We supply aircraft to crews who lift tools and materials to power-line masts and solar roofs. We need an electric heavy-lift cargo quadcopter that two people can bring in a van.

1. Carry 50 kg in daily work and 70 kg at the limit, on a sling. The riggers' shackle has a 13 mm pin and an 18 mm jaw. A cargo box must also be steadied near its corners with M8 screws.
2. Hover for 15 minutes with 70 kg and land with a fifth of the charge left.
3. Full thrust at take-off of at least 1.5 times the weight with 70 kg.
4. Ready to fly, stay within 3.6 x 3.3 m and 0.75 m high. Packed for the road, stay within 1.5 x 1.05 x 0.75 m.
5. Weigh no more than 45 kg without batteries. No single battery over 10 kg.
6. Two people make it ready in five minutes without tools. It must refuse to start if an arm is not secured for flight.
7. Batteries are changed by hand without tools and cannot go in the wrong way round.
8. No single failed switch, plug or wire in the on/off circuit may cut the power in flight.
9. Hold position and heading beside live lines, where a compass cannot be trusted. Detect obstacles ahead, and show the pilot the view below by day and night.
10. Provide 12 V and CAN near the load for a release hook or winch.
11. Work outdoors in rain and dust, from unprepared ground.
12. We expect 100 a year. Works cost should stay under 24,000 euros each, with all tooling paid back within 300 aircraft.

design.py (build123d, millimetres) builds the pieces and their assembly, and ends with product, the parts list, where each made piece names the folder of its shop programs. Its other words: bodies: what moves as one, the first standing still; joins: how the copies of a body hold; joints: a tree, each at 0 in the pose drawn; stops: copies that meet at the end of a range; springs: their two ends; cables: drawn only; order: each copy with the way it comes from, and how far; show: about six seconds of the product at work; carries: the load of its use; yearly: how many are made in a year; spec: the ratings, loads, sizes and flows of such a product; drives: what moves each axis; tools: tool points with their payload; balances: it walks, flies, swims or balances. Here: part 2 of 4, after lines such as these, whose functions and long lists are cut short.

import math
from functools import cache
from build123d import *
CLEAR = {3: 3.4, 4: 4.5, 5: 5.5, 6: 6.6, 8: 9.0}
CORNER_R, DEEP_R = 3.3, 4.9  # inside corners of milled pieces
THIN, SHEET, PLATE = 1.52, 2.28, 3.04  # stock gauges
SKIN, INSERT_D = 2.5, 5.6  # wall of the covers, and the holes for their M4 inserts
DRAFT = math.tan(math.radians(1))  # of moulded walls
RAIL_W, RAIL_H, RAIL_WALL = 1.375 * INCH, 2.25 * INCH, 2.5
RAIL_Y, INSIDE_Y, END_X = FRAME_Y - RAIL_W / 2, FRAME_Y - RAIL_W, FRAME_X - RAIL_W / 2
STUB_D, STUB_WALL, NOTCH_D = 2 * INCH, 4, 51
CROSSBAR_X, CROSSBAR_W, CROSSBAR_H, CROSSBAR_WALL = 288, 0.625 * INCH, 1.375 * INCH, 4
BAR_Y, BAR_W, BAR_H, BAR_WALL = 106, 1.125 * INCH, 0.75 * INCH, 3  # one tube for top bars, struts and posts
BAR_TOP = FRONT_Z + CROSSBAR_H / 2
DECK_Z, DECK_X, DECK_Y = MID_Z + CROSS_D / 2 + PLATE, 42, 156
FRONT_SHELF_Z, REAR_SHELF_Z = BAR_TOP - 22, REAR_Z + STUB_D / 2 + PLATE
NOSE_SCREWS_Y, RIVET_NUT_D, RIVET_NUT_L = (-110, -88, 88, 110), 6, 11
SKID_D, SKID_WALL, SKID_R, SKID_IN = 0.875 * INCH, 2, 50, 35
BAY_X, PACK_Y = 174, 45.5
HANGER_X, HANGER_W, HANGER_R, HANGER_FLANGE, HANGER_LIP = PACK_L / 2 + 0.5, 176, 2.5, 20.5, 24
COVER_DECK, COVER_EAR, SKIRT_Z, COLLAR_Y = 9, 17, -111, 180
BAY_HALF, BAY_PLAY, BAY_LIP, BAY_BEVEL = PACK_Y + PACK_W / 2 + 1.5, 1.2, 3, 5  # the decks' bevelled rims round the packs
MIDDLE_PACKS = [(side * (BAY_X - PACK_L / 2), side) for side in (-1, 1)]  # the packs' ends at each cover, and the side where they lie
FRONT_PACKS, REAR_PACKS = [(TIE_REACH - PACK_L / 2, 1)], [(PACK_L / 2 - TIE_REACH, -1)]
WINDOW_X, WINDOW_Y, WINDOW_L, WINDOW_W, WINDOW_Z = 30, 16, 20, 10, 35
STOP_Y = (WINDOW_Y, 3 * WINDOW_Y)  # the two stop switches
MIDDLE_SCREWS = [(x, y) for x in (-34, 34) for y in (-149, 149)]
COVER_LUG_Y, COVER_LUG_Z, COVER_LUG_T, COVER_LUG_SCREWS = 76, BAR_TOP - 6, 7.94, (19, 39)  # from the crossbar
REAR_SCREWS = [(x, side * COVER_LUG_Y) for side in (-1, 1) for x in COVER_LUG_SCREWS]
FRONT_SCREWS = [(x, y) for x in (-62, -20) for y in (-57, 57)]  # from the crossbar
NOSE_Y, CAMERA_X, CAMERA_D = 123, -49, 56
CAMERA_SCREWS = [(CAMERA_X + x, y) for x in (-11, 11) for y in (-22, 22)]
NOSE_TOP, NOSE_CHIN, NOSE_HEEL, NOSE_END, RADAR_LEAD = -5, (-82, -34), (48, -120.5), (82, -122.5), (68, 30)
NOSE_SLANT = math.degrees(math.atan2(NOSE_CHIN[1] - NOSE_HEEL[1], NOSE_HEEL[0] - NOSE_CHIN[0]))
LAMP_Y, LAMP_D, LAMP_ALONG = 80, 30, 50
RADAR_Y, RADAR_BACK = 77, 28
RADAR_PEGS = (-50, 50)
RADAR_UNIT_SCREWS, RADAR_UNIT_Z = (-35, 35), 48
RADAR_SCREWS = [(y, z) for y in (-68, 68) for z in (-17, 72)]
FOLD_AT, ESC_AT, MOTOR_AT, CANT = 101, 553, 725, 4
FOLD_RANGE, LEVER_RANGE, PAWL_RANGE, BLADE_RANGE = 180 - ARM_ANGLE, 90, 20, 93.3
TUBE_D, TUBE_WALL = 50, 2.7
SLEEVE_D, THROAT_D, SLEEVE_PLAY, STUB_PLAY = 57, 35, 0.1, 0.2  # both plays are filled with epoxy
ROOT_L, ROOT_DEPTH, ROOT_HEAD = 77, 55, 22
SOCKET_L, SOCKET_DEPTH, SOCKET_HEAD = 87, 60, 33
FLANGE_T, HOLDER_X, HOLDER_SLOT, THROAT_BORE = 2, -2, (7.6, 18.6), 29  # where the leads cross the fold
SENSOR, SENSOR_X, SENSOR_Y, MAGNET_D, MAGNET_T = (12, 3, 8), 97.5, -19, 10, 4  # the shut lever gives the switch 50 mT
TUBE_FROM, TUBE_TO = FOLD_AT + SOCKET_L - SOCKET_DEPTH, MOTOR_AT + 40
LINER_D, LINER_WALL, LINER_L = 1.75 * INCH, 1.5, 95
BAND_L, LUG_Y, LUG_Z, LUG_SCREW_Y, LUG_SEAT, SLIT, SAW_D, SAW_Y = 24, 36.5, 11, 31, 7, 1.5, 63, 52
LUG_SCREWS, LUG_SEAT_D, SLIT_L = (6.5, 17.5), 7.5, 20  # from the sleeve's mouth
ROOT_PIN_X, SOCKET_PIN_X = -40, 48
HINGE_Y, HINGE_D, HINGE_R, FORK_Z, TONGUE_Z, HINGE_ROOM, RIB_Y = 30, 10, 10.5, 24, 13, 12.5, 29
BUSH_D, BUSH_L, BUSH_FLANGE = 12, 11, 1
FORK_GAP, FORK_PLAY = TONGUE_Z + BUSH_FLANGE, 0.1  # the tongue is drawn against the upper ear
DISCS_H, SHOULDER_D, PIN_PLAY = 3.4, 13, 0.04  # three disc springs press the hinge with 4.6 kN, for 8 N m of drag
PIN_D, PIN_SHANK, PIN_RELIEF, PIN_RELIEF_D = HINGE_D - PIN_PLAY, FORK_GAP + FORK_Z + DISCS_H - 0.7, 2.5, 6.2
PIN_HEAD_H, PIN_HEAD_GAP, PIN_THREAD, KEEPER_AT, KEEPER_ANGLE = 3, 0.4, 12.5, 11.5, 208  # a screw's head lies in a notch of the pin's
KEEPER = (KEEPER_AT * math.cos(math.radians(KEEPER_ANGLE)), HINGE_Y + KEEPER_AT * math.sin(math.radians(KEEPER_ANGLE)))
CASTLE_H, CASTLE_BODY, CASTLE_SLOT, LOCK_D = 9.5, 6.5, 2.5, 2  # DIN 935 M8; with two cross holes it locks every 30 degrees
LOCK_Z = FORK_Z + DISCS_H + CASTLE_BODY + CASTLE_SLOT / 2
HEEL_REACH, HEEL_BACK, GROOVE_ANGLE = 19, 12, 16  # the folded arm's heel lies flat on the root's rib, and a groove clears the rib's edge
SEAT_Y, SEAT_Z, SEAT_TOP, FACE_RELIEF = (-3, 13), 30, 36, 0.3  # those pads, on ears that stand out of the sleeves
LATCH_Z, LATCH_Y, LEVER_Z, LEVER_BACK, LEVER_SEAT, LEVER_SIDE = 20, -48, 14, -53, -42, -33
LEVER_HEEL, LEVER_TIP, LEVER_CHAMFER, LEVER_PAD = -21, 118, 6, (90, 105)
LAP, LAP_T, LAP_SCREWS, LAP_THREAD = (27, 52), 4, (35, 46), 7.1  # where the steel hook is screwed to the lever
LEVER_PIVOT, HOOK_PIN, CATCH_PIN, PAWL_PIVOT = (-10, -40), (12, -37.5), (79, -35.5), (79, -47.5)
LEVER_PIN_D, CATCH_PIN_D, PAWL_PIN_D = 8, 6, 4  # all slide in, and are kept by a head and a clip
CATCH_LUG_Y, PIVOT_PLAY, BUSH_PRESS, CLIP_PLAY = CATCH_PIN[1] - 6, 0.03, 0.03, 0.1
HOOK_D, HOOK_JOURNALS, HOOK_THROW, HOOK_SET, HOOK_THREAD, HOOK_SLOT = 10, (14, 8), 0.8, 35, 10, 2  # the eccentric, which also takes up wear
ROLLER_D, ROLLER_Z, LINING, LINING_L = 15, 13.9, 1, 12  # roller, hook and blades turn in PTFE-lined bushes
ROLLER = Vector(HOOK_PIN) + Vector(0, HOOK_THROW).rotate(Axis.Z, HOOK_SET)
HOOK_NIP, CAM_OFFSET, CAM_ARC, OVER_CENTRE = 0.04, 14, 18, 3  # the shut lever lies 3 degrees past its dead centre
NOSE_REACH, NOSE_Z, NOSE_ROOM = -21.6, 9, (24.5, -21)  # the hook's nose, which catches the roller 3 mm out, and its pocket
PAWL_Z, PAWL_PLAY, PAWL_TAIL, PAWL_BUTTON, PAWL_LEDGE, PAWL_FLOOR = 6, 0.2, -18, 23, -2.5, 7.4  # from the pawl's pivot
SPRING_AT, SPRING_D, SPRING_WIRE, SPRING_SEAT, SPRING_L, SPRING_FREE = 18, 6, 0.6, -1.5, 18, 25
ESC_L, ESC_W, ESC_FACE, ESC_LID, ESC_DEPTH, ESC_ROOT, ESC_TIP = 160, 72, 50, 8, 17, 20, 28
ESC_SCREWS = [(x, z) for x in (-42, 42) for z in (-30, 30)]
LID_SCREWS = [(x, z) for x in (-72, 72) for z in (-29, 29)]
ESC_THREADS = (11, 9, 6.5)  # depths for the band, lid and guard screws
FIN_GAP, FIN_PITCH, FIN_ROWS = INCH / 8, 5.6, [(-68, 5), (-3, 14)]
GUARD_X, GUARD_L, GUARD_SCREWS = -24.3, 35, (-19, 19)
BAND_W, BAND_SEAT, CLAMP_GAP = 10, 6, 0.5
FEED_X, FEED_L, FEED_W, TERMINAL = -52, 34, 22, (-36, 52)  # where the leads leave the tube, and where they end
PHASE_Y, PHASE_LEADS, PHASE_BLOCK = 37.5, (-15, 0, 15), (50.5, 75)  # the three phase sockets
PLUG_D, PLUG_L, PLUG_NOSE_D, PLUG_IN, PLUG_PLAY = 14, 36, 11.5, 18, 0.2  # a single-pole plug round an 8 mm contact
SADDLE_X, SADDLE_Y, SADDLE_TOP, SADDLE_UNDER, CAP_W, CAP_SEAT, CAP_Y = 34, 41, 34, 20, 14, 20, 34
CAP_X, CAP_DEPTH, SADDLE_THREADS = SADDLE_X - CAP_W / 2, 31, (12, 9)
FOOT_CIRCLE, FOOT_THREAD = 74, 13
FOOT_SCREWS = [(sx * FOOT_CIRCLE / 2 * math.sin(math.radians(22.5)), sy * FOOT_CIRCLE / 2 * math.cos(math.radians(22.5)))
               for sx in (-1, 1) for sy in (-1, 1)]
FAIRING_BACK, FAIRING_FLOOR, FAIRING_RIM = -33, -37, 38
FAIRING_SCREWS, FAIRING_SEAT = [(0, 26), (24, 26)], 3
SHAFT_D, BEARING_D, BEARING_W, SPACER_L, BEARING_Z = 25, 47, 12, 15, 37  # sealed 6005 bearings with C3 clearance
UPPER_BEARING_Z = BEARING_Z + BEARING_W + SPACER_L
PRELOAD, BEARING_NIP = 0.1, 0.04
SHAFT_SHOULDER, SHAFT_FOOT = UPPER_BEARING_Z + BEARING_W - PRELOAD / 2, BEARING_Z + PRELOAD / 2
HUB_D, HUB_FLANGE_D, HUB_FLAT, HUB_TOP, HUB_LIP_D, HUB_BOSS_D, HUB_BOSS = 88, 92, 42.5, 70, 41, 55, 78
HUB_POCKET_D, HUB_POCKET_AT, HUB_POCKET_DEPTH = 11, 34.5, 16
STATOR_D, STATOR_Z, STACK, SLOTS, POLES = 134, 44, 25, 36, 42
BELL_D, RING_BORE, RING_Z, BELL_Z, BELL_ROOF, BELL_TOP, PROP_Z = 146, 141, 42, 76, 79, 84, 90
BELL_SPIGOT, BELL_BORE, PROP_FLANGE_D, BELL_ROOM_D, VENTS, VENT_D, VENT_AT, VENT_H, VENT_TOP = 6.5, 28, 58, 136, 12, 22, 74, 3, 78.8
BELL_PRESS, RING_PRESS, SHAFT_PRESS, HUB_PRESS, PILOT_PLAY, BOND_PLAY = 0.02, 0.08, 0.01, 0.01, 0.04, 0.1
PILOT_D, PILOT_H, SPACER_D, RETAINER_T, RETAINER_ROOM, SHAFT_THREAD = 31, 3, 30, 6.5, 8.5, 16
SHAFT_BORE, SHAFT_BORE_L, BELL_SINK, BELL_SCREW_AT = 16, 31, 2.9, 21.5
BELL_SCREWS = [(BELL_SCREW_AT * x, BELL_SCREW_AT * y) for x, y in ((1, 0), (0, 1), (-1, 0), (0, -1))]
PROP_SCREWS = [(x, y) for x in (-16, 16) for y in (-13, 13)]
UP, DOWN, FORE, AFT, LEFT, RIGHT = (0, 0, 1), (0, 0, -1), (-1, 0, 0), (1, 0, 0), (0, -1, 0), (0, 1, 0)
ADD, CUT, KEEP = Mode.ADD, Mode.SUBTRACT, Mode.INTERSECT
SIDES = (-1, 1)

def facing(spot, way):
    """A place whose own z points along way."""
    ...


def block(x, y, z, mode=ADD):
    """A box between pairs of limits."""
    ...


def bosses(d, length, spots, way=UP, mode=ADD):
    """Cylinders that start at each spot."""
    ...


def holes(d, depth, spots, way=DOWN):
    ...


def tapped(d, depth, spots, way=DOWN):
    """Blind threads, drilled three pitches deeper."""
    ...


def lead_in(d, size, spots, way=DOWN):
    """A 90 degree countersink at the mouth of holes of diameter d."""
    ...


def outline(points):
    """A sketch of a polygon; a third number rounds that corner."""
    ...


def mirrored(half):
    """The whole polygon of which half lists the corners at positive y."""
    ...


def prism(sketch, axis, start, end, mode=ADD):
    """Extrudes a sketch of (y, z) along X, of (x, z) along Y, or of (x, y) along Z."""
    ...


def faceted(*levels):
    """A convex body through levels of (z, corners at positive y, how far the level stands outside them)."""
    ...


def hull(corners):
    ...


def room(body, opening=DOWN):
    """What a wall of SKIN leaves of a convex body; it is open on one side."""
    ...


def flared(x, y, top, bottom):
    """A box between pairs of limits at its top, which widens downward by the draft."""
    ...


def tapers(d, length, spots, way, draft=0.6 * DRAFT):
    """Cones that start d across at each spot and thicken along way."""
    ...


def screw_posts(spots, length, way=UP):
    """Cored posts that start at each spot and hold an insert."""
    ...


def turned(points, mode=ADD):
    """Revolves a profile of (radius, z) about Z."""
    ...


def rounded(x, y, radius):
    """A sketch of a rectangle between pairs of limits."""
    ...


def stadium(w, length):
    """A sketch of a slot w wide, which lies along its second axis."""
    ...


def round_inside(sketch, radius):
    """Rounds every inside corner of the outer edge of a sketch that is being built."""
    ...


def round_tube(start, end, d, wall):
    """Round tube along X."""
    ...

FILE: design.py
def make_camera():
    with BuildPart() as p:
        turned([(0, -3), (CAMERA_D / 2, -3), (CAMERA_D / 2, -85, CAMERA_D / 2 - 2), (0, -85)])
        prism(outline(mirrored([(-14, 24), (-9, 26), (9, 26), (14, 24)])), "Z", -8, 0)  # foot
        holes(3, 7, [(x - CAMERA_X, y, 0) for x, y in CAMERA_SCREWS])
    return p.part


def make_lamp():
    with BuildPart() as p:
        turned([(0, -3), (LAMP_D / 2, -2), (LAMP_D / 2 + 4, -1.5), (LAMP_D / 2 + 4, 0), (LAMP_D / 2 - 0.2, 0), (LAMP_D / 2 - 0.2, 16), (0, 16)])
    return p.part


# ---------------------------------------------------------------- covers: z from the top bars, x from the crossbar under each

def bay_mouths(packs, t=0):
    """The bevelled mouths of the bays in a deck, widened by t."""
    levels = ((BAY_LIP, 1.3 * t), (COVER_DECK, 1.3 * t + BAY_BEVEL))
    return [hull([(u, way * (BAY_HALF + grow), z) for z, grow in levels for u in (x - side * (BAY_PLAY + grow), x + side * 80) for way in SIDES]) for x, side in packs]


def bay_clearance(span, packs, bottom):
    """Room under a deck for the top bars over span, and for the packs and their latches."""
    bar_y = BAR_Y + BAR_W / 2 + 0.5
    add(flared(span, (-bar_y, bar_y), 0, bottom), mode=CUT)
    for x, side in packs:
        add(flared((x - side * (BAY_PLAY + 0.8), x + side * 80), (-BAY_HALF - 0.8, BAY_HALF + 0.8), COVER_DECK, -1), mode=CUT)
        for y in (-PACK_Y, PACK_Y):
            block((x, x - side * 14), (y - 10, y + 10), (SKIN, COVER_DECK + 0.01), CUT)


def deck(half):
    """The low deck of a cover, with a bevelled rim."""
    return faceted((-COVER_EAR, half, DRAFT * (COVER_EAR + COVER_DECK - 4)), (COVER_DECK - 4, half, 0), (COVER_DECK, half, -4))


def windows(x, *more):
    for y in (-WINDOW_Y, WINDOW_Y, *more):
        prism(rounded((x - WINDOW_L / 2, x + WINDOW_L / 2), (y - WINDOW_W / 2, y + WINDOW_W / 2), 2), "Z", WINDOW_Z - 6, WINDOW_Z + 1, CUT)


def hump(t):
    """The middle cover's hump, t inside its outer faces."""
    body = faceted((0, [(-42.5, 125.5), (42.5, 125.5)], 0), (48, [(-42.5, 125.5), (42.5, 125.5)], -48 * DRAFT), (88, [(88 * DRAFT - 42.5, 74), (42.5 - 88 * DRAFT, 74)], 0))
    body = room(body) if t else body
    return body.fillet(6 - t, [edge for edge in body.edges() if edge.center().Z > 1])


def collar(t):
    """The outline of the arch over the cross tube, t inside its outer face."""
    return outline([(t - 29.6, SKIRT_Z), (29.6 - t, SKIRT_Z), (28.9 - t, -76 - t, 28 - t), (t - 28.9, -76 - t, 28 - t)])


def middle_bodies():
    waist = [(-72, 127), (-45, 163), (45, 163), (72, 127)]
    return [deck([(-96, 124), (-73, 135), (73, 135), (96, 124)]),
            faceted((SKIRT_Z, waist, DRAFT * (-58 - SKIRT_Z)), (-58, waist, 0), (4, [(-70, 122), (-61, 134), (61, 134), (70, 122)], 0))]


def middle_form():
    """The middle cover as a solid body."""
    with BuildPart() as p:
        prism(collar(0), "Y", -COLLAR_Y - 1, COLLAR_Y + 1)
        add(flared((-40, 40), (-COLLAR_Y, COLLAR_Y), -70, SKIRT_Z), mode=KEEP)
        add(middle_bodies() + [hump(0)])
        add(bay_mouths(MIDDLE_PACKS), mode=CUT)
    return p.part


def make_middle_cover():
    with BuildPart(mode=Mode.PRIVATE) as inside:
        add([room(body) for body in middle_bodies()] + [hump(SKIN)])
        prism(collar(SKIN), "Y", -INSIDE_Y, INSIDE_Y)
        add(screw_posts([(x, y, DECK_Z - BAR_TOP) for x, y in MIDDLE_SCREWS], 70) + bay_mouths(MIDDLE_PACKS, SKIN), mode=CUT)
    with BuildPart() as p:
        add(middle_form())
        add(inside.part, mode=CUT)
        add(flared((-100, 100), (-136, 136), -COVER_EAR, SKIRT_Z), mode=CUT)
        holes(INSERT_D, 9, [(x, y, DECK_Z - BAR_TOP) for x, y in MIDDLE_SCREWS], UP)
        bay_clearance((-100, 100), MIDDLE_PACKS, -COVER_EAR)
    return p.part


def rear_bodies():
    """The rear cover's wings with its deck, its shoulders, its tower, the pad for the label, and its two horns, whose bevels frame the sunk back."""
    waist, foot = -55, -163
    front, crease, flank, back, corner = (-60, 128), (-36, 146), (-12, 164), (60, 164), (97, 135)

    def standing(half, *levels):
        return faceted((foot, half, DRAFT * (waist - foot)), (waist, half, 0), *levels)

    def face_x(z):
        return (z - COVER_DECK) / 7

    rim = [(-59, 127.4), (-55.5, 130), (10, 130)]
    horn = standing([(face_x(waist), 164), back, corner], (44, [(face_x(44), 128), (41, 128), (53, 118.6)], 0))
    return [standing([front, crease, (20, 146)], (COVER_DECK - 4, rim, 0), (COVER_DECK, rim, -3)),
            standing([crease, flank, (40, 164)], (COVER_DECK - 4, [(0, 164 - 36 * (COVER_DECK - 4 - waist) / (44 - waist)), (30, 128)], 0)),
            standing([(face_x(waist), 118), (corner[0], 118)], (WINDOW_Z, [(face_x(WINDOW_Z), 116), (48, 116)], 0)),
            faceted((0, [(-7.1, 31), (12, 31)], 0), (21, [(-6.5, 30), (12, 30)], 0), (29, [(3, 29.5), (12, 29.5)], 0)),
            *[horn.split(Plane((0, side * 108, WINDOW_Z), z_dir=(0, side, -0.1)), keep=Keep.TOP)
              .split(Plane((48, side * 108, WINDOW_Z), z_dir=(-0.7, side, -0.38)), keep=Keep.TOP) for side in SIDES]]


def rear_form():
    """The rear cover as a solid body."""
    with BuildPart() as p:
        add(rear_bodies())
        add(bay_mouths(REAR_PACKS), mode=CUT)
    return p.part


def make_rear_cover():
    with BuildPart(mode=Mode.PRIVATE) as inside:
        add([room(body) for body in rear_bodies()])
        add(screw_posts([(x, y, COVER_LUG_Z - BAR_TOP) for x, y in REAR_SCREWS], 50) + bay_mouths(REAR_PACKS, SKIN), mode=CUT)
    with BuildPart() as p:
        add(rear_form())
        add(inside.part, mode=CUT)
        holes(INSERT_D, 9, [(x, y, COVER_LUG_Z - BAR_TOP) for x, y in REAR_SCREWS], UP)
        bay_clearance((-70, -50), REAR_PACKS, -165)
        windows(WINDOW_X, STOP_Y[1])
    return p.part


def front_cap(t):
    """The front cap with its horns, t inside their outer faces."""
    with BuildPart() as p:
        foot = FRONT_SHELF_Z - BAR_TOP
        prism(outline([(t - 76, foot - t), (t - 76, -11), (t - 56, 42 - t), (-14 - t / 2, 42 - t), (-2 - t, 17), (-2 - t, foot - t)]), "Y", t - 68, 68 - t)
        prism(outline([(0, WINDOW_Z - t), (t / 2 - 53, WINDOW_Z - t), (t - 76.5, -13), (-80, -13), (-80, 50), (0, 50)]), "Y", -48 - t, 48 + t, CUT)
    return p.part


def make_front_cover():
    with BuildPart() as p:
        body = deck([(-7.5, 136), (14, 135), (37, 124)])
        add([body, front_cap(0)])
        add([room(body).cut(*bay_mouths(FRONT_PACKS, SKIN)), front_cap(SKIN), *bay_mouths(FRONT_PACKS)], mode=CUT)
        block((-CROSSBAR_W / 2 - 0.5, CROSSBAR_W / 2 + 0.5), (-140, 140), (-30, 0), CUT)
        block((-CROSSBAR_W / 2 - 0.5, 20), (-HANGER_W / 2 - 0.5, HANGER_W / 2 + 0.5), (0, SHEET + 0.5), CUT)
        bay_clearance((0, 40), FRONT_PACKS, -COVER_EAR)
        windows(-WINDOW_X)
        foot = FRONT_SHELF_Z - BAR_TOP
        for x, y in FRONT_SCREWS:
            block((x - 6, x + 6), (y * 51 / 57, y * 66 / 57), (foot, foot + 13))
        holes(INSERT_D, 10, [(x, y, foot) for x, y in FRONT_SCREWS], UP)
    return p.part


def lamp_places():
    return [Pos(NOSE_CHIN[0], side * LAMP_Y, NOSE_CHIN[1]) * Rot(0, NOSE_SLANT, 0) * Pos(LAMP_ALONG, 0, 0) for side in SIDES]


def nose_form(t=0):
    """The nose as a solid body, t inside its outer faces: x and z from the front end bar's lower front edge."""
    (cx, cz), (hx, hz), (ex, ez), slant = NOSE_CHIN, NOSE_HEEL, NOSE_END, math.radians(NOSE_SLANT)
    with BuildPart() as p:
        prism(outline([(ex, -t), (4 + 0.6 * t, -t), (1 + 0.6 * t, NOSE_TOP - t), (t / 5 - 76, NOSE_TOP - t, 30 - t), (1.1 * t - 92, -17 - t / 2, 6 - t),
                       (t - 90, t / 2 - 27, 6 - t), (cx + t * math.sin(slant), cz + t * math.cos(slant)), (hx + 0.33 * t, hz + t), (ex, ez + t)]), "Y", -130, 130)
        prism(outline(mirrored([(-100, NOSE_Y - 100 * DRAFT - t), (100, NOSE_Y + 100 * DRAFT - t)])), "Z", -130, 10, KEEP)
    return p.part


def nose_holes():
    """(place, diameter, depth) of the holes across the nose's pull; the places' z points into the wall."""
    return ([(facing((RAIL_W / 2, y, 1), DOWN), CLEAR[4], 6) for y in NOSE_SCREWS_Y] + [(facing((x, y, NOSE_TOP + 1), DOWN), CLEAR[3], 6) for x, y in CAMERA_SCREWS]
            + [(facing((CAMERA_X, y, NOSE_TOP + 1), DOWN), 2, 6) for _, y in CAMERA_SCREWS[:2]]
            + [(Pos(RAIL_W / 2, y, -110), 9, 20) for y in NOSE_SCREWS_Y]  # for the driver
            + [(Pos(CAMERA_X, 0, -80), CAMERA_D + 1, 50), (Pos(*RADAR_LEAD, -125), 10, 9)] + [(place * Pos(0, 0, -1), LAMP_D, 6) for place in lamp_places()])


def nose_moulding():
    """A scoop that is open at the back."""
    with BuildPart() as p:
        add(nose_form())
        add(nose_form(SKIN), mode=CUT)
        prism(outline([(30, 5), (30.5, -20), (4, -23, 8), (-11, -38, 8), (-11, -55, 8), (45, -92), (NOSE_END[0], -110), (90, -110), (90, 5)]), "Y", -130, 130, CUT)
    return p.part


def make_nose():
    with BuildPart() as p:
        add(nose_moulding())
        add([place * Solid.make_cylinder(d / 2, depth) for place, d, depth in nose_holes()], mode=CUT)
    return p.part


def make_nose_strip():
    """Clamps the nose's flange to the end bar."""
    with BuildPart() as p:
        prism(rounded((-11, 11), (4 - NOSE_Y, NOSE_Y - 4), 3), "Z", -PLATE, 0)
        holes(CLEAR[4], PLATE, [(0, y, 0) for y in NOSE_SCREWS_Y])
    return p.part


def radar_form(t):
    """The radar's housing, t inside its outer faces: x and z from the front leg brace."""
    with BuildPart() as p:
        prism(outline([(t - 72, 126 - 2 * t), (t - 64, 28 + t / 2, 6 - t), (t / 2 - 24, 4 + t), (t - 15, t - 23), (16 - t, t - 23),
                       (RADAR_BACK - t, 14), (RADAR_BACK - t, 85 - t), (-10, 85 - t)]), "Y", t - RADAR_Y, RADAR_Y - t)
    return p.part


def radar_half(side):
    bosses(36, 2 * 99, [(0, -99, 0)], RIGHT)
    add(radar_form(0))
    add(radar_form(SKIN), mode=CUT)
    for way in SIDES:  # screw bosses
        for span in ((-22.5, 16), (66.5, 77.5)):
            block((-12, 12), (way * 62, way * (RADAR_Y - 1)), span)
    bosses(SKID_D + 2 * SKIN, 2 * RADAR_Y, [(0, -RADAR_Y, 0)], RIGHT)
    holes(SKID_D + 0.3, 220, [(0, -110, 0)], RIGHT)
    bosses(CLEAR[5] - 0.2, 6, [(side * (SKID_D / 2 + 1), y, 0) for y in RADAR_PEGS], (-side, 0, 0))
    block((0, side * 100), (-110, 110), (-40, 140), KEEP)


def make_radar_shell():
    with BuildPart() as p:
        radar_half(-1)
        holes(INSERT_D, 10, [(0, y, z) for y, z in RADAR_SCREWS], FORE)
        holes(4, 4, [(-6, 0, -24)], UP)  # drain
    return p.part


def make_radar_back():
    with BuildPart() as p:
        radar_half(1)
        holes(CLEAR[4], 13, [(0, y, z) for y, z in RADAR_SCREWS], AFT)
        holes(8, 30, [(8, y, z) for y, z in RADAR_SCREWS], AFT)
        holes(CLEAR[3], 6, [(RADAR_BACK, y, RADAR_UNIT_Z) for y in RADAR_UNIT_SCREWS], FORE)
        holes(10, 6, [(8, 30, 86)])
    return p.part


# ---------------------------------------------------------------- arm fold: x from the joint's face

def sleeve_section(rib=None, lugs=None, radius=CORNER_R):
    """A sketch of the sleeve seen from its end, with a rib (reach, half height) on +y and a pair of lugs (their reach) on -y."""
    with BuildSketch() as sketch:
        Circle(SLEEVE_D / 2)
        if rib:
            add(outline(mirrored([(min(HINGE_Y - HINGE_R, 10 if rib[1] < 20 else 13), rib[1]), (rib[0], rib[1])])))
        if lugs:
            add(outline(mirrored([(-10, LATCH_Z), (lugs, LATCH_Z), (lugs, LEVER_Z + 0.1), (-RIB_Y, LEVER_Z + 0.1)])))
        round_inside(sketch, radius)
    return sketch.sketch


def clamp_end(mouth, way, bore, depth, pin_x):
    """The slit mouth of a sleeve; way points into it."""
    holes(bore, depth, [(mouth, 0, 0)], (way, 0, 0))
    lead_in(bore, 0.8, [(mouth, 0, 0)], (way, 0, 0))
    with BuildSketch(mode=Mode.PRIVATE) as slit:
        SlotCenterToCenter(2 * SLIT_L, SAW_D)
    prism(slit.sketch.moved(Pos(mouth, SAW_Y)), "Z", -SLIT / 2, SLIT / 2, CUT)
    spots = [(mouth + way * x, LUG_SCREW_Y) for x in LUG_SCREWS]
    holes(4, SLEEVE_D, [(x, y, 0) for x, y in spots], UP)
    holes(CLEAR[4], SLEEVE_D, [(x, y, 0) for x, y in spots])
    holes(LUG_SEAT_D, SLEEVE_D, [(x, y, -LUG_SEAT) for x, y in spots])
    holes(4, SLEEVE_D + 2, [(pin_x, 0, SLEEVE_D / 2 + 1)])


def knuckle(way, back):
    """A sketch of a hinge lug seen from above: round outside, with a smaller round inside; way points to its free end."""
    inner = HINGE_Y - HINGE_R
    with BuildSketch() as sketch:
        add(outline([(0, inner), (way * HINGE_R, inner, 7), (way * HINGE_R, HINGE_Y), (0, HINGE_Y)]))
        with Locations((0, HINGE_Y)):
            Circle(HINGE_R)
        add(outline(back))
    return sketch.sketch


def make_fold_root():
    with BuildPart() as p:
        prism(sleeve_section((HINGE_Y + HINGE_R, FORK_Z), LATCH_Y), "X", -ROOT_HEAD, 0)
        block((0, HINGE_R), (HINGE_Y - HINGE_R, HINGE_Y + HINGE_R), (-FORK_Z, FORK_Z))
        back = [(0, HINGE_Y), (-7.4, HINGE_Y + 7.4), (-15.8, RIB_Y, CORNER_R), (-ROOT_HEAD, RIB_Y), (-ROOT_HEAD, -RIB_Y), (-17, LATCH_Y, 4),
                (-2, LATCH_Y, 4), (0, -RIB_Y)]
        prism(knuckle(1, back), "Z", -SLEEVE_D, SLEEVE_D, KEEP)
        bosses(SLEEVE_D, ROOT_L, [(0, 0, 0)], FORE)
        block((-ROOT_HEAD, 0), SEAT_Y, (-SEAT_TOP, SEAT_TOP))  # ears for the pads
        prism(sleeve_section((LUG_Y, LUG_Z)), "X", -ROOT_L, BAND_L - ROOT_L)
        holes(THROAT_D, ROOT_L, [(0, 0, 0)], FORE)
        gap = (-FORK_GAP - FORK_PLAY, FORK_GAP)
        block((-HINGE_ROOM, HINGE_ROOM), (0, 50), gap, CUT)
        block((-ROOT_HEAD, 0), (RIB_Y, 50), gap, CUT)
        holes(2 * CORNER_R, ROOT_HEAD, [(0, RIB_Y, z - side * CORNER_R) for side, z in zip(SIDES, gap)], FORE)  # corner reliefs
        clamp_end(-ROOT_L, 1, STUB_D + STUB_PLAY, ROOT_DEPTH, ROOT_PIN_X)
        holes(LEVER_PIN_D, 2 * LATCH_Z, [(*LEVER_PIVOT, LATCH_Z)])
        holes(4, FORK_Z - FORK_GAP, [(*KEEPER, -FORK_Z)], UP)
        for side, d in zip(SIDES, (SHOULDER_D, HINGE_D)):
            holes(d, FORK_Z, [(0, HINGE_Y, 0)], (0, 0, side))
            lead_in(d, 0.4, [(0, HINGE_Y, side * FORK_Z)], (0, 0, -side))
    return p.part

def make_fold_socket():
    pin = Vector(0, HINGE_Y)
    edge, heel = [pin + Vector(-x, RIB_Y - HINGE_Y).rotate(Axis.Z, -FOLD_RANGE) for x in (HINGE_ROOM, HEEL_REACH)]
    groove = pin + Vector(-HINGE_R - CORNER_R, 0).rotate(Axis.Z, GROOVE_ANGLE - FOLD_RANGE)
    with BuildPart() as p:
        prism(sleeve_section((HINGE_Y + HEEL_REACH, TONGUE_Z), LATCH_Y, DEEP_R), "X", 0, SOCKET_HEAD)
        block((-HINGE_R, 0), (HINGE_Y - HINGE_R, HINGE_Y + HINGE_R), (-TONGUE_Z, TONGUE_Z))
        prism(sleeve_section((LUG_Y, LUG_Z), CATCH_LUG_Y), "X", SOCKET_L - BAND_L, SOCKET_L)
        back = [(0, HINGE_Y), (0, HINGE_Y + HINGE_R), (edge.X, edge.Y), (heel.X, heel.Y, 0.5), (heel.X + HEEL_BACK, RIB_Y, CORNER_R),
                (SOCKET_HEAD + 5, RIB_Y), (SOCKET_HEAD + 5, 50), (SOCKET_L, 50), (SOCKET_L, -RIB_Y), (SOCKET_L - 2, CATCH_LUG_Y, 4),
                (SOCKET_L - 14, CATCH_LUG_Y, 4), (SOCKET_L - 16, -RIB_Y, CORNER_R), (SOCKET_HEAD, -RIB_Y), (SOCKET_HEAD, LATCH_Y, 4),
                (2, LATCH_Y, 4), (0, -RIB_Y)]
        prism(knuckle(-1, back), "Z", -SLEEVE_D, SLEEVE_D, KEEP)
        bosses(SLEEVE_D, SOCKET_L, [(0, 0, 0)], AFT)
        block((0, SOCKET_HEAD), SEAT_Y, (-SEAT_TOP, SEAT_TOP))  # ears for the pads
        holes(THROAT_D, SOCKET_L, [(0, 0, 0)], AFT)
        clearing = outline([(-15, HINGE_Y - HINGE_ROOM), (HINGE_ROOM, HINGE_Y - HINGE_ROOM, CORNER_R), (HINGE_ROOM + 4, 50), (-15, 50)])
        for side in SIDES:
            prism(clearing, "Z", side * TONGUE_Z, side * SLEEVE_D, CUT)
        clamp_end(SOCKET_L, -1, TUBE_D + SLEEVE_PLAY, SOCKET_DEPTH, SOCKET_PIN_X)
        holes(BUSH_D, 2 * TONGUE_Z, [(0, HINGE_Y, TONGUE_Z)])
        holes(2 * CORNER_R, 2 * TONGUE_Z, [(groove.X, groove.Y, TONGUE_Z)])
        prism(rounded((LATCH_Y, NOSE_ROOM[1]), (-LEVER_Z - 0.1, LEVER_Z + 0.1), DEEP_R), "X", 0, NOSE_ROOM[0], CUT)
        with BuildSketch(mode=Mode.PRIVATE) as relief:
            add(outline(mirrored([(LATCH_Y, SLEEVE_D), (HINGE_Y - HINGE_R, SLEEVE_D)])))
            add([rounded(SEAT_Y, (side * SEAT_Z, side * SLEEVE_D), 2) for side in SIDES], mode=CUT)
        prism(relief.sketch, "X", 0, FACE_RELIEF, CUT)
        holes(CATCH_PIN_D, 2 * LATCH_Z, [(*CATCH_PIN, LATCH_Z)])
        for side, d in zip((1, -1), HOOK_JOURNALS):
            holes(d, LATCH_Z, [(*HOOK_PIN, 0)], (0, 0, side))
            lead_in(BUSH_D, 0.4, [(0, HINGE_Y, side * TONGUE_Z)], (0, 0, -side))
    return p.part


def fold_pin_profile():
    r, shank, collar, head = PIN_D / 2, -PIN_SHANK, (SHOULDER_D - PIN_PLAY) / 2, FORK_Z - FORK_GAP + PIN_HEAD_GAP
    top, tip = head + PIN_HEAD_H, shank - PIN_THREAD
    return [(0, top), (HINGE_R - 0.8, top), (HINGE_R, top - 0.8), (HINGE_R, head), (collar, head), (collar, 0), (r, 0), (r, shank + 0.6), (r - 0.6, shank),
            (PIN_RELIEF_D / 2, shank), (PIN_RELIEF_D / 2, shank - PIN_RELIEF), (4, shank - PIN_RELIEF), (4, tip + 0.8), (3.2, tip), (0, tip)]


def make_fold_pin():
    """Its shoulder passes through one ear and presses the tongue against the other; z from that shoulder, x toward the keeper screw."""
    with BuildPart() as p:
        turned(fold_pin_profile())
        holes(7.2, FORK_Z, [(KEEPER_AT, 0, 0)], UP)
        for way in (AFT, RIGHT):
            holes(LOCK_D, PIN_D, [Vector(way) * -PIN_D / 2 + Vector(0, 0, -FORK_GAP - LOCK_Z)], way)
    return p.part


def make_disc_springs():
    with BuildPart() as p:
        turned([(5.1, 0.1), (10, 0), (10, DISCS_H - 0.1), (6.5, DISCS_H), (5.1, DISCS_H)])
    return p.part


def make_hinge_bush():
    r = (BUSH_D + BUSH_PRESS) / 2
    with BuildPart() as p:
        turned([(HINGE_D / 2, BUSH_FLANGE), (8, BUSH_FLANGE), (8, 0), (r, 0), (r, -BUSH_L), (HINGE_D / 2, -BUSH_L)])
    return p.part


def hook_slot():
    """A sketch of the hook's slot: an arc about a point behind the pivot, which draws the roller in and eases again just before the lever is shut."""
    pivot = Vector(LEVER_PIVOT)
    centre = pivot - (ROLLER - pivot).normalized().rotate(Axis.Z, OVER_CENTRE) * CAM_OFFSET
    ray, width = ROLLER - centre, ROLLER_D + 1.5
    with BuildSketch() as sketch:
        with BuildLine():
            cam = CenterArc(centre, ray.length + (ROLLER_D - width) / 2 - HOOK_NIP, math.degrees(math.atan2(ray.Y, ray.X)) - 1, CAM_ARC + 1)
        SlotArc(cam, width)
    return sketch.sketch


def make_latch_hook():
    """The lever's steel head."""
    (px, py), r, lip, tail = LEVER_PIVOT, CORNER_R, LEVER_BACK + 3, LEVER_SEAT + LAP_T
    with BuildPart() as p:
        prism(outline([(LEVER_HEEL, LEVER_BACK, 1), (LAP[0], LEVER_BACK), (LAP[0], LEVER_SEAT, r), (LAP[1], LEVER_SEAT), (LAP[1], tail, 1), (LAP[0] + 1, tail, r),
                       (20.5, NOSE_REACH, 1), (18, NOSE_REACH, 0.5), (15, -28), (15, LEVER_SIDE), (px - 7, LEVER_SIDE, 6.9), (px - 7, lip, r), (LEVER_HEEL, lip, 0.5)]),
              "Z", -LEVER_Z, LEVER_Z)
        prism(hook_slot(), "Z", -LEVER_Z, LEVER_Z, CUT)
        for side in SIDES:
            block((10, 34), (LEVER_SIDE, 0), (side * NOSE_Z, side * LEVER_Z), CUT)
        prism(lever_face(), "Y", LEVER_BACK, 0, KEEP)
        holes(LEVER_PIN_D + 2 * LINING, 2 * LEVER_Z, [(px, py, LEVER_Z)])
        holes(CLEAR[4], LAP_T, [(x, tail, 0) for x in LAP_SCREWS], LEFT)
    return p.part


def make_hook_roller():
    bore, r = HOOK_D / 2 + LINING, ROLLER_D / 2
    with BuildPart() as p:
        turned([(bore, -ROLLER_Z), (r, -ROLLER_Z), (r, ROLLER_Z), (bore, ROLLER_Z)])
    return p.part


def pawl_room():
    """(x limits, floor) of the lever's recesses for the pawl: for its tail, its hook and its button."""
    (x, y), end = PAWL_PIVOT, CORNER_R + PAWL_PLAY
    return [((x + PAWL_TAIL - end, x + PAWL_BUTTON + end), y + PAWL_LEDGE), ((x - 10 - end, x + PAWL_BUTTON + end), y + PAWL_FLOOR)]


def make_latch_lever():
    r, pad, lip, half = CORNER_R, -TUBE_D / 2 - 0.1, LEVER_BACK + 3, PAWL_Z + PAWL_PLAY
    with BuildPart() as p:
        prism(outline([(LAP[0], LEVER_BACK), (LEVER_TIP, LEVER_BACK, 1), (LEVER_TIP, lip, 1), (109, lip + 1, r), (LEVER_PAD[1], pad, 1), (LEVER_PAD[0], pad, 1),
                       (LEVER_PAD[0], LEVER_SEAT, r), (LAP[0], LEVER_SEAT, r + 0.5)]), "Z", -LEVER_Z, LEVER_Z)
        prism(lever_face(), "Y", LEVER_BACK, 0, KEEP)
        for span, floor in pawl_room():
            prism(rounded(span, (-half, half), r), "Y", LEVER_BACK, floor, CUT)
        tapped(4, LAP_THREAD, [(x, LEVER_SEAT, 0) for x in LAP_SCREWS], LEFT)
        holes(PAWL_PIN_D, 2 * LEVER_Z, [(*PAWL_PIVOT, LEVER_Z)])
        holes(SPRING_D + 0.5, SPRING_L, [(PAWL_PIVOT[0] + SPRING_AT, PAWL_PIVOT[1] + SPRING_SEAT, 0)], RIGHT)
        holes(MAGNET_D + 0.1, MAGNET_T + 0.1, [(SENSOR_X, pad, 0)], LEFT)
    return p.part


def lever_face():
    """A sketch of the lever's outer face, with its corners cut off."""
    return outline(mirrored([(LEVER_HEEL, LEVER_Z - 4), (LEVER_HEEL + 4, LEVER_Z), (LEVER_TIP - LEVER_CHAMFER, LEVER_Z), (LEVER_TIP, LEVER_Z - LEVER_CHAMFER)]))


def make_safety_pawl():
    """Hooks behind the catch pin, in line with its own pivot, so only its button frees the lever; x and y from that pivot."""
    back, hook, r = LEVER_BACK - PAWL_PIVOT[1], CATCH_PIN[1] - PAWL_PIVOT[1] + CATCH_PIN_D / 2 + 0.1, 2.5
    with BuildPart() as p:
        prism(outline([(PAWL_TAIL, back, 0.5), (PAWL_BUTTON, back, 1), (PAWL_BUTTON, -0.5), (6.5, -0.5, r), (3.5, 4.5, 2), (-3.3, 5.5, r), (-3.3, hook, r), (1, hook),
                       (1, hook + 0.4), (-2.1, hook + 3, 1), (-7.3, hook + 2, 3), (-7.3, PAWL_LEDGE, r), (PAWL_TAIL, PAWL_LEDGE, 0.5)]), "Z", -PAWL_Z, PAWL_Z)
        holes(PAWL_PIN_D, 2 * PAWL_Z, [(0, 0, PAWL_Z)])
        holes(SPRING_D + 0.5, 2, [(SPRING_AT, SPRING_SEAT, 0)], RIGHT)
    return p.part


def make_pawl_spring():
    return ring(SPRING_D - 2 * SPRING_WIRE, SPRING_D, 0, SPRING_L)


def hook_journals():
    """The profile of the hook pin before its eccentric is cut."""
    (upper, lower), gap, foot = [(d - PIVOT_PLAY) / 2 for d in HOOK_JOURNALS], LEVER_Z + 0.1, 0.4 - LATCH_Z
    return [(0, foot), (lower - 0.5, foot), (lower, foot + 0.5), (lower, -gap), (upper, -gap), (upper, LATCH_Z - 0.5), (upper - 0.5, LATCH_Z), (0, LATCH_Z)]


def make_hook_pin():
    gap, (_, foot) = LEVER_Z + 0.1, hook_journals()[0]
    with BuildPart() as p:
        turned(hook_journals())
        holes(2 * HOOK_D, 2 * gap, [(0, 0, gap)])
        bosses(HOOK_D - PIVOT_PLAY, 2 * gap, [(0, HOOK_THROW, -gap)])
        block((-HOOK_SLOT / 2, HOOK_SLOT / 2), (-HOOK_D, HOOK_D), (LATCH_Z - HOOK_SLOT, LATCH_Z), CUT)  # the slot points the way of the throw
        tapped(5, HOOK_THREAD, [(0, 0, foot)], UP)
    return p.part


def make_lead_holder():
    """Closes the stub and holds the arm's three leads in a row; its flange lies between the stub's end and the fold root."""
    floor = ROOT_DEPTH - ROOT_L
    with BuildPart() as p:
        bosses(STUB_D - 0.4, FLANGE_T, [(floor, 0, 0)], FORE)
        bosses(THROAT_D - 0.3, HOLDER_X - floor, [(floor, 0, 0)], AFT)
        prism(stadium(*HOLDER_SLOT), "X", floor - FLANGE_T, HOLDER_X, CUT)
        ends = p.faces().sort_by(Axis.X)
        fillet([edge for face in (ends[0], ends[-1]) for edge in face.inner_wires()[0].edges()], 5)
    return p.part


def make_throat_liner():
    """A bell mouth that leads the cables in and out of the arm as it folds, with a tongue for the latch sensor."""
    floor, r, outer, flange = SOCKET_L - SOCKET_DEPTH, THROAT_BORE / 2, THROAT_D / 2 - 0.15, LINER_D / 2 - LINER_WALL - 0.2
    length, thick, width = SENSOR
    with BuildPart() as p:
        bosses(2 * flange, SENSOR_X + length / 2 + 2 - floor, [(floor, 0, 0)], AFT)
        block((0, 120), (-flange, SENSOR_Y + 2), (-6, 6), KEEP)
        revolve(outline([(0.3, r, 2.5), (0.3, outer), (floor, outer), (floor, flange), (floor + 3, flange), (floor + 3, r, 2)]), Axis.X)
        block((SENSOR_X - length / 2 - 0.1, SENSOR_X + length / 2 + 0.1), (SENSOR_Y, 0), (-width / 2 - 0.1, width / 2 + 0.1), CUT)
    return p.part


def make_latch_sensor():
    with BuildPart() as p:
        block((-SENSOR[0] / 2, SENSOR[0] / 2), (0, SENSOR[1]), (-SENSOR[2] / 2, SENSOR[2] / 2))
    return p.part


def make_arm_tube():
    with BuildPart() as p:
        round_tube(TUBE_FROM, TUBE_TO, TUBE_D, TUBE_WALL)
        holes(4, TUBE_D, [(FOLD_AT + SOCKET_PIN_X, 0, TUBE_D / 2)])
        with Locations([Rot(side * CANT, 0, 0) * Pos(MOTOR_AT + side * CAP_X, 0, 0) for side in SIDES]):  # one index hole for each hand of rotor
            Cylinder(2.55, TUBE_D + 2, mode=CUT)
        extrude(Plane.XZ.rotated((CANT, 0, 0)) * Pos(ESC_AT, 0) * feed_slot(), TUBE_D, mode=CUT)
    return p.part


def feed_slot(grow=0):
    x, z = FEED_L / 2 + grow, FEED_W / 2 + grow
    return rounded((FEED_X - x, FEED_X + x), (-z, z), 8 + grow)


def make_feed_grommet():
    """Lines the slot in the arm tube; x from the speed controller's middle."""
    bore = TUBE_D - 2 * TUBE_WALL
    with BuildPart(mode=Mode.PRIVATE) as lip:
        bosses(bore, ESC_L, [(-ESC_L, 0, 0)], AFT)
        prism(feed_slot(1.2), "Y", 0, TUBE_D, KEEP)
    with BuildPart() as p:
        bosses(TUBE_D, ESC_L, [(-ESC_L, 0, 0)], AFT)
        prism(feed_slot(), "Y", 0, TUBE_D, KEEP)
        add(lip.part)
        holes(bore - 2, ESC_L, [(-ESC_L, 0, 0)], AFT)
        prism(feed_slot(-1), "Y", 0, TUBE_D, CUT)
    return p.part


def make_tube_liner():
    with BuildPart() as p:
        round_tube(0, LINER_L, LINER_D, LINER_WALL)
    return p.part


# ---------------------------------------------------------------- speed controller: x from its middle, y from the tube's axis

def esc_outline(inset=0):
    x, z = ESC_L / 2 - inset, ESC_W / 2 - inset
    return outline(mirrored([(-x, z - 7, 2), (7 - x, z, 2), (x - 7, z, 2), (x, z - 7, 2)]))


def esc_room():
    """A sketch of the pocket for the power board, between the screws' bosses."""
    r = DEEP_R
    side = [(-77, 18, r), (-66.5, 18, 2), (-66.5, 32.5, r), (-48.5, 32.5, r), (-48.5, 24.5, 2), (-35.5, 24.5, 2), (-35.5, 32.5, r)]
    return outline(mirrored(side + [(-x, z, k) for x, z, k in reversed(side)]))


def make_esc_case():
    with BuildPart() as p:
        prism(esc_outline(), "Y", ESC_FACE, ESC_FACE + ESC_TIP)
        prism(esc_room(), "Y", ESC_FACE, ESC_FACE + ESC_DEPTH, CUT)
        with Locations([(first + FIN_PITCH * k, ESC_FACE + ESC_TIP, 0) for first, count in FIN_ROWS for k in range(count)]):
            Box(FIN_GAP, 2 * (ESC_TIP - ESC_ROOT), 2 * ESC_W, mode=CUT)
        tapped(4, ESC_THREADS[0], [(x, ESC_FACE, z) for x, z in ESC_SCREWS], RIGHT)
        tapped(3, ESC_THREADS[1], [(x, ESC_FACE, z) for x, z in LID_SCREWS], RIGHT)
        tapped(3, ESC_THREADS[2], [(GUARD_X, ESC_FACE + ESC_TIP, z) for z in GUARD_SCREWS], LEFT)
    return p.part


def make_esc_board():
    """The potted power stage on its heat spreader, with its capacitors, its screw terminals for the supply and the sockets for the phase leads."""
    floor = ESC_FACE + ESC_DEPTH
    with BuildPart() as p:
        prism(rounded((-65, 65), (-23, 23), 3), "Y", floor - 7, floor)
        bosses(12.5, 42, [(-20, floor - 12.5, z) for z in (-14, 0, 14)], AFT)
        block((TERMINAL[0] - 11, TERMINAL[0] + 7), (TERMINAL[1], floor - 7), (-12, 12))
        y, z = PLUG_D / 2 + 0.5, PHASE_LEADS[-1] + PLUG_D / 2 + 0.5
        block((56, 65), (PHASE_Y, floor - 7), (-z, z))
        block(PHASE_BLOCK, (PHASE_Y - y, PHASE_Y + y), (-z, z))
        tips = [(PHASE_BLOCK[1] - PLUG_IN, PHASE_Y, k) for k in PHASE_LEADS]
        holes(PLUG_NOSE_D + PLUG_PLAY, PLUG_IN, tips, AFT)
        holes(PLUG_NOSE_D + 1 + PLUG_PLAY, 4.3, [(u + 2.8, v, w) for u, v, w in tips], AFT)  # grooves for the barbs
    return p.part


def make_phase_plug():
    """z from its tip toward its lead."""
    nose, r = PLUG_NOSE_D / 2, PLUG_D / 2
    with BuildPart() as p:
        turned([(0, 0), (nose - 0.5, 0), (nose, 0.5), (nose, 3), (nose + 0.5, 6), (nose + 0.5, 7), (nose, 7), (nose, PLUG_IN), (r, PLUG_IN), (r, PLUG_L - 3),
                (r - 2, PLUG_L), (0, PLUG_L)])
    return p.part


def make_esc_lid():
    back, hood = ESC_FACE - ESC_LID, PHASE_Y - PLUG_D / 2 - 1
    x0, x1, half = PHASE_BLOCK[0] - 0.5, PHASE_BLOCK[1] + 0.5, PHASE_LEADS[-1] + PLUG_D / 2 + 1
    with BuildPart() as p:
        prism(esc_outline(), "Y", back, ESC_FACE)
        prism(rounded((x0 - SKIN, x1 + SKIN), (-half - SKIN, half + SKIN), SKIN), "Y", hood - SKIN, back)
        bosses(7, ESC_LID, [(x, back, math.copysign(ESC_W / 2 - 2, z)) for x, z in ESC_SCREWS], RIGHT)
        prism(esc_room(), "Y", back + SKIN, ESC_FACE, CUT)
        block((x0, x1), (hood, ESC_FACE), (-half, half), CUT)
        prism(Pos(PHASE_Y, 0) * stadium(PLUG_D + 0.8, 2 * half - 1.2), "X", x1, ESC_L / 2, CUT)
        prism(rounded((FEED_X - 4, FEED_X + 22), (-12, 12), 4), "Y", back, ESC_FACE, CUT)
        holes(CLEAR[4], ESC_LID, [(x, back, z) for x, z in ESC_SCREWS], RIGHT)
        holes(CLEAR[3], ESC_LID, [(x, back, z) for x, z in LID_SCREWS], RIGHT)
        holes(6.4, 3, [(x, back, z) for x, z in LID_SCREWS], RIGHT)
        with Locations([(side * x, back, way * z) for side in SIDES for x in (53, 59, 65) for way in SIDES for z in (21, 30) if side < 0 or z > half]):
            Box(3, 2, 7, mode=CUT)
    return p.part


def bracket_bodies():
    """The bracket's tub and the hood over the leads; the arm tube closes both."""
    back, (rib, _) = ESC_FACE - ESC_LID, ESC_SCREWS[-1]
    tub = [(x, CLAMP_GAP, 27.4) for x in (-rib, rib)] + [(x, back, 32) for x in (-rib - 1, rib + 1)]
    hood = [(-rib - 20, 16, 14.5), (-30, 16, 14.5), (1.03 - ESC_L / 2, back - 2.5, 14.9), (1 - ESC_L / 2, back, 15), (-29, back, 15)]
    return [hull([(x, y, side * z) for x, y, z in corners for side in SIDES]) for corners in (tub, hood)]


def bracket_form():
    """The bracket as a solid body."""
    back = ESC_FACE - ESC_LID
    with BuildPart() as p:
        add(bracket_bodies())
        add(tapers(9, back - CLAMP_GAP, [(x, CLAMP_GAP, z) for x, z in ESC_SCREWS], RIGHT, DRAFT))
        holes(TUBE_D + SLEEVE_PLAY, ESC_L, [(-ESC_L / 2, 0, 0)], AFT)
    return p.part


def make_esc_bracket():
    back = ESC_FACE - ESC_LID
    with BuildPart(mode=Mode.PRIVATE) as inside:
        add([room(body, RIGHT) for body in bracket_bodies()])
        add(tapers(9, back, [(x, back, z) for x, z in ESC_SCREWS], LEFT), mode=CUT)
    with BuildPart() as p:
        add(bracket_form())
        add(inside.part, mode=CUT)
        for x in (9.6 * k for k in range(-3, 4)):  # grille for the rotor's wash
            slot = outline([(x - 2.5, 19), (x + 2.5, 19), (x + 3, back), (x - 3, back)])
            for side in SIDES:
                prism(slot, "Z", side * 21.5, side * ESC_W, CUT)
        add(tapers(CLEAR[4], back, [(x, 0, z) for x, z in ESC_SCREWS], RIGHT), mode=CUT)
    return p.part


def make_esc_band():
    rib, screw = ESC_SCREWS[-1]
    with BuildPart() as p:
        bosses(TUBE_D + 5, 56, [(-28, 0, 0)], AFT)
        prism(rounded((-28, 28), (-20, 20), 8), "Y", -40, 0, KEEP)  # raised panel
        bosses(TUBE_D + 3, 2 * rib, [(-rib, 0, 0)], AFT)
        for side in SIDES:
            bosses(TUBE_D + 8, BAND_W, [(side * rib - BAND_W / 2, 0, 0)], AFT)
            block((side * rib - BAND_W / 2, side * rib + BAND_W / 2), (-BAND_SEAT, 0), (-screw - 5, screw + 5))
        block((-60, 60), (-CLAMP_GAP, 40), (-40, 40), CUT)
        holes(TUBE_D + SLEEVE_PLAY, 120, [(-60, 0, 0)], AFT)
        holes(CLEAR[4], 10, [(x, 0, z) for x, z in ESC_SCREWS], LEFT)
        holes(7.6, 20, [(x, -BAND_SEAT, z) for x, z in ESC_SCREWS], LEFT)
    return p.part


def make_esc_guard():
    tip, z = ESC_FACE + ESC_TIP, ESC_W / 2
    with BuildPart() as p:
        prism(outline(mirrored([(ESC_FACE + 4, z + 3), (tip + 4, z + 4), (tip + 12, z - 4)])), "X", GUARD_X - GUARD_L / 2, GUARD_X + GUARD_L / 2)
        chamfer(p.faces().sort_by(Axis.Y)[-1].edges().filter_by(Axis.Z).sort_by(Axis.X)[0], 5)
        block((-60, 20), (0, tip), (-z - 0.3, z + 0.3), CUT)
        for span in ((-30, -25), (-13, 13), (25, 30)):
            block((GUARD_X - 12, GUARD_X + 14), (tip, tip + 8), span, CUT)
        holes(CLEAR[3], 12, [(GUARD_X, tip, k) for k in GUARD_SCREWS], RIGHT)
        holes(6.4, 12, [(GUARD_X, tip + 7, k) for k in GUARD_SCREWS], RIGHT)
    return p.part


# ---------------------------------------------------------------- motor: z from the tube's axis

def make_motor_saddle():
    with BuildPart() as p:
        prism(rounded((-SADDLE_X, SADDLE_X), (-SADDLE_Y, SADDLE_Y), 3), "Z", CLAMP_GAP, SADDLE_TOP)
        bosses(BEARING_D - 0.08, BEARING_Z + BEARING_NIP - SADDLE_TOP, [(0, 0, SADDLE_TOP)])  # pilot
        holes(HUB_LIP_D, RETAINER_ROOM + 1, [(0, 0, BEARING_Z + 1)])
        holes(TUBE_D, 2 * SADDLE_X, [(-SADDLE_X, 0, 0)], AFT)
        block((CAP_W - SADDLE_X, SADDLE_X - CAP_W), (-SADDLE_Y, SADDLE_Y), (0, SADDLE_UNDER), CUT)
        holes(CLEAR[6], SADDLE_TOP, [(x, y, SADDLE_TOP) for x, y in FOOT_SCREWS])
        tapped(5, SADDLE_THREADS[0], [(sx * CAP_X, sy * CAP_Y, CLAMP_GAP) for sx in SIDES for sy in SIDES], UP)
        for side in SIDES:
            tapped(4, SADDLE_THREADS[1], [(x, side * SADDLE_Y, z) for x, z in FAIRING_SCREWS], (0, -side, 0))
    return p.part


def make_saddle_cap():
    with BuildPart() as p:
        with BuildSketch(mode=Mode.PRIVATE) as section:
            half = [(SADDLE_Y, -CLAMP_GAP), (SADDLE_Y, -CAP_SEAT, 1), (26.2, -CAP_SEAT, CORNER_R), (26.2, -CAP_DEPTH, 7)]
            add(outline(half + [(-y, *rest) for y, *rest in reversed(half)]))
            Circle(TUBE_D / 2, mode=CUT)
        prism(section.sketch, "X", -CAP_W / 2, CAP_W / 2)
        holes(CLEAR[5], CAP_SEAT, [(0, side * CAP_Y, 0) for side in SIDES])
        holes(5, 15, [(0, 0, -20)])
    return p.part


def fairing_plan(nose, side, t):
    """A sketch of half the fairing at one height: how far it reaches ahead and aside."""
    nose, side = nose - t, side - t
    with BuildSketch() as sketch:
        with BuildLine():
            flank = Polyline((nose, 0), (-60, 0), (-60, side - 14), (-12, side - 1), (10, side))
            Spline(flank @ 1, (0.66 * nose, 0.78 * side), (nose, 0), tangents=[(1, -0.05), (0.03, -1)])
        make_face()
    return sketch.sketch


def fairing_form(t=0):
    """The half of the fairing at positive y as a solid body, t inside its outer faces; it is open at the top and toward the frame."""
    levels = [(-38, 73, 62, 1.35), (-21, 92, 74, 1.1), (18, 96, 77, 1.1), (41, 74, 73, 1.35)]
    floor, rim, back = FAIRING_FLOOR + t, FAIRING_RIM + t, FAIRING_BACK - t
    with BuildPart() as p:
        loft([Plane.XY.offset(z) * fairing_plan(nose, side, t * steep).face() for z, nose, side, steep in levels], ruled=True)
        add(hull([(x, y, z) for y in (0, 80) for x in (back + y * DRAFT, 100) for z in (floor + y * DRAFT, rim - y * DRAFT)]), mode=KEEP)
    return p.part


@cache
def make_left_fairing():
    seats = [(x, SADDLE_Y, z) for x, z in FAIRING_SCREWS]
    with BuildPart(mode=Mode.PRIVATE) as inside:
        add(fairing_form(SKIN))
        add(tapers(13.2, 45, seats, RIGHT), mode=CUT)
    with BuildPart() as p:
        add(fairing_form())
        add([inside.part, *fairing_wells()], mode=CUT)
        holes(CLEAR[4], FAIRING_SEAT + 1, seats, RIGHT)
    return p.part


def fairing_wells():
    return tapers(8.4, 45, [(x, SADDLE_Y + FAIRING_SEAT, z) for x, z in FAIRING_SCREWS], RIGHT)


def make_right_fairing():
    with BuildPart() as p:
        add(make_left_fairing())
        mirror(about=Plane.XZ, mode=Mode.REPLACE)
    return p.part


def hub_pockets():
    return [tuple(Vector(HUB_POCKET_AT, 0).rotate(Axis.Z, 15 + 30 * k))[:2] for k in range(12)]


def make_stator_hub():
    r, outer, seat = (BEARING_D - HUB_PRESS) / 2, (HUB_D - BOND_PLAY) / 2, UPPER_BEARING_Z + BEARING_W
    with BuildPart() as p:
        turned([(r + 0.6, SADDLE_TOP), (HUB_FLANGE_D / 2, SADDLE_TOP), (HUB_FLANGE_D / 2, STATOR_Z), (outer, STATOR_Z),
                (outer, HUB_TOP - 1), (outer - 1, HUB_TOP), (HUB_BOSS_D / 2, HUB_TOP), (HUB_BOSS_D / 2, HUB_BOSS), (HUB_LIP_D / 2, HUB_BOSS),
                (HUB_LIP_D / 2, seat), (r, seat), (r, SADDLE_TOP + 0.6)])
        block((HUB_FLAT, HUB_D), (-HUB_D, HUB_D), (STATOR_Z, HUB_TOP), CUT)  # keys the stator
        holes(HUB_POCKET_D, HUB_POCKET_DEPTH, [(x, y, HUB_TOP) for x, y in hub_pockets()])
        tapped(6, FOOT_THREAD, [(x, y, SADDLE_TOP) for x, y in FOOT_SCREWS], UP)
    return p.part


def make_stator():
    with BuildPart() as p:
        with BuildSketch(Plane.XY.offset(STATOR_Z)):
            Circle(STATOR_D / 2)
            with PolarLocations(STATOR_D / 2, SLOTS, start_angle=180 / SLOTS):
                Rectangle(30, 1.6, mode=CUT)
            Circle(HUB_D / 2, mode=CUT)
            with Locations((HUB_FLAT + BOND_PLAY + 2, 0)):
                Rectangle(4, 26)
        extrude(amount=STACK)
        with Locations((0, 0, STATOR_Z + STACK / 2)), PolarLocations(STATOR_D / 2 - 9, SLOTS):
            Box(12, 7, STACK + 8)  # end turns of the coils
    return p.part


def make_magnet_ring():
    with BuildPart() as p:
        bosses(BELL_D, BELL_Z - RING_Z, [(0, 0, RING_Z)])
        with Locations((0, 0, BELL_Z)), PolarLocations(VENT_AT, 3):
            Cylinder(VENT_D / 2 - 0.1, 3)
        bosses(BELL_D, PROP_Z, [(0, 0, 0)], mode=KEEP)
        holes(RING_BORE, PROP_Z, [(0, 0, PROP_Z)])
        with Locations((0, 0, STATOR_Z + STACK / 2)), PolarLocations(STATOR_D / 2 + 0.6 + 1.6, POLES):
            Box(3.2, 8.4, STACK)
    return p.part


def bell_profile():
    r, low = (RING_BORE + RING_PRESS) / 2, BELL_Z - BELL_SPIGOT
    return [(BELL_BORE / 2, BELL_ROOF), (BELL_ROOM_D / 2, BELL_ROOF), (BELL_ROOM_D / 2, low), (r - 0.5, low), (r, low + 0.5), (r, BELL_Z),
            (BELL_D / 2, BELL_Z), (BELL_D / 2, BELL_TOP - 2.5), (BELL_D / 2 - 1.5, BELL_TOP - 1), (BELL_D / 2 - 5, BELL_TOP - 1), (BELL_D / 2 - 5.6, BELL_TOP - 0.4),
            (PROP_FLANGE_D / 2, BELL_TOP), (BELL_BORE / 2 + 0.5, BELL_TOP), (BELL_BORE / 2, BELL_TOP - 0.5)]


def make_bell():
    """It is screwed under the shaft's flange. The magnet ring is shrunk onto its unbroken spigot, with retaining compound."""
    with BuildPart() as p:
        turned(bell_profile())
        with Locations((0, 0, VENT_TOP - VENT_H / 2)), PolarLocations(VENT_AT, VENTS):
            Cylinder(VENT_D / 2, VENT_H, mode=CUT)
        holes(CLEAR[6], BELL_TOP, [(x, y, BELL_TOP) for x, y in PROP_SCREWS])  # for the tips of the hub screws
        seats = [(x, y, BELL_ROOF) for x, y in BELL_SCREWS]
        holes(CLEAR[5], BELL_TOP, seats, UP)
        lead_in(CLEAR[5], BELL_SINK, seats, UP)
    return p.part


def make_motor_shaft():
    """Its flange carries the blade hub above and the bell below, so the rotor's moments reach the bearings through steel alone."""
    r, seat, flange, pilot = (SHAFT_D + SHAFT_PRESS) / 2, (BELL_BORE + BELL_PRESS) / 2, PROP_FLANGE_D / 2, (PILOT_D - PILOT_PLAY) / 2
    low, top = BEARING_Z + 0.5, PROP_Z + PILOT_H
    with BuildPart() as p:
        turned([(0, low), (r - 0.8, low), (r, low + 0.8), (r, SHAFT_SHOULDER), (seat - 0.3, SHAFT_SHOULDER), (seat, SHAFT_SHOULDER + 1), (seat, BELL_TOP),
                (flange, BELL_TOP), (flange, PROP_Z - 0.5), (flange - 0.5, PROP_Z), (pilot, PROP_Z), (pilot, top - 0.6), (pilot - 0.6, top), (0, top)])
        tapped(8, SHAFT_THREAD, [(0, 0, low)], UP)
        holes(SHAFT_BORE, SHAFT_BORE_L, [(0, 0, top)])
        for d, spots in ((6, PROP_SCREWS), (5, BELL_SCREWS)):
            holes(d, PROP_Z - BELL_TOP, [(x, y, PROP_Z) for x, y in spots])
    return p.part


def make_inner_spacer():
    with BuildPart() as p:
        turned([(SHAFT_D / 2 + 0.1, 0), (SPACER_D / 2, 0), (SPACER_D / 2, SPACER_L - PRELOAD), (SHAFT_D / 2 + 0.1, SPACER_L - PRELOAD)])
    return p.part


def make_outer_spacer():
    with BuildPart() as p:
        turned([(HUB_LIP_D / 2 + 0.5, 0), (BEARING_D / 2 - 0.1, 0), (BEARING_D / 2 - 0.1, SPACER_L), (HUB_LIP_D / 2 + 0.5, SPACER_L)])
    return p.part


def make_retainer():
    with BuildPart() as p:
        turned([(9, 0), (SPACER_D / 2, 0), (SPACER_D / 2, RETAINER_T), (CLEAR[8] / 2, RETAINER_T), (CLEAR[8] / 2, 4.5)])
    return p.part
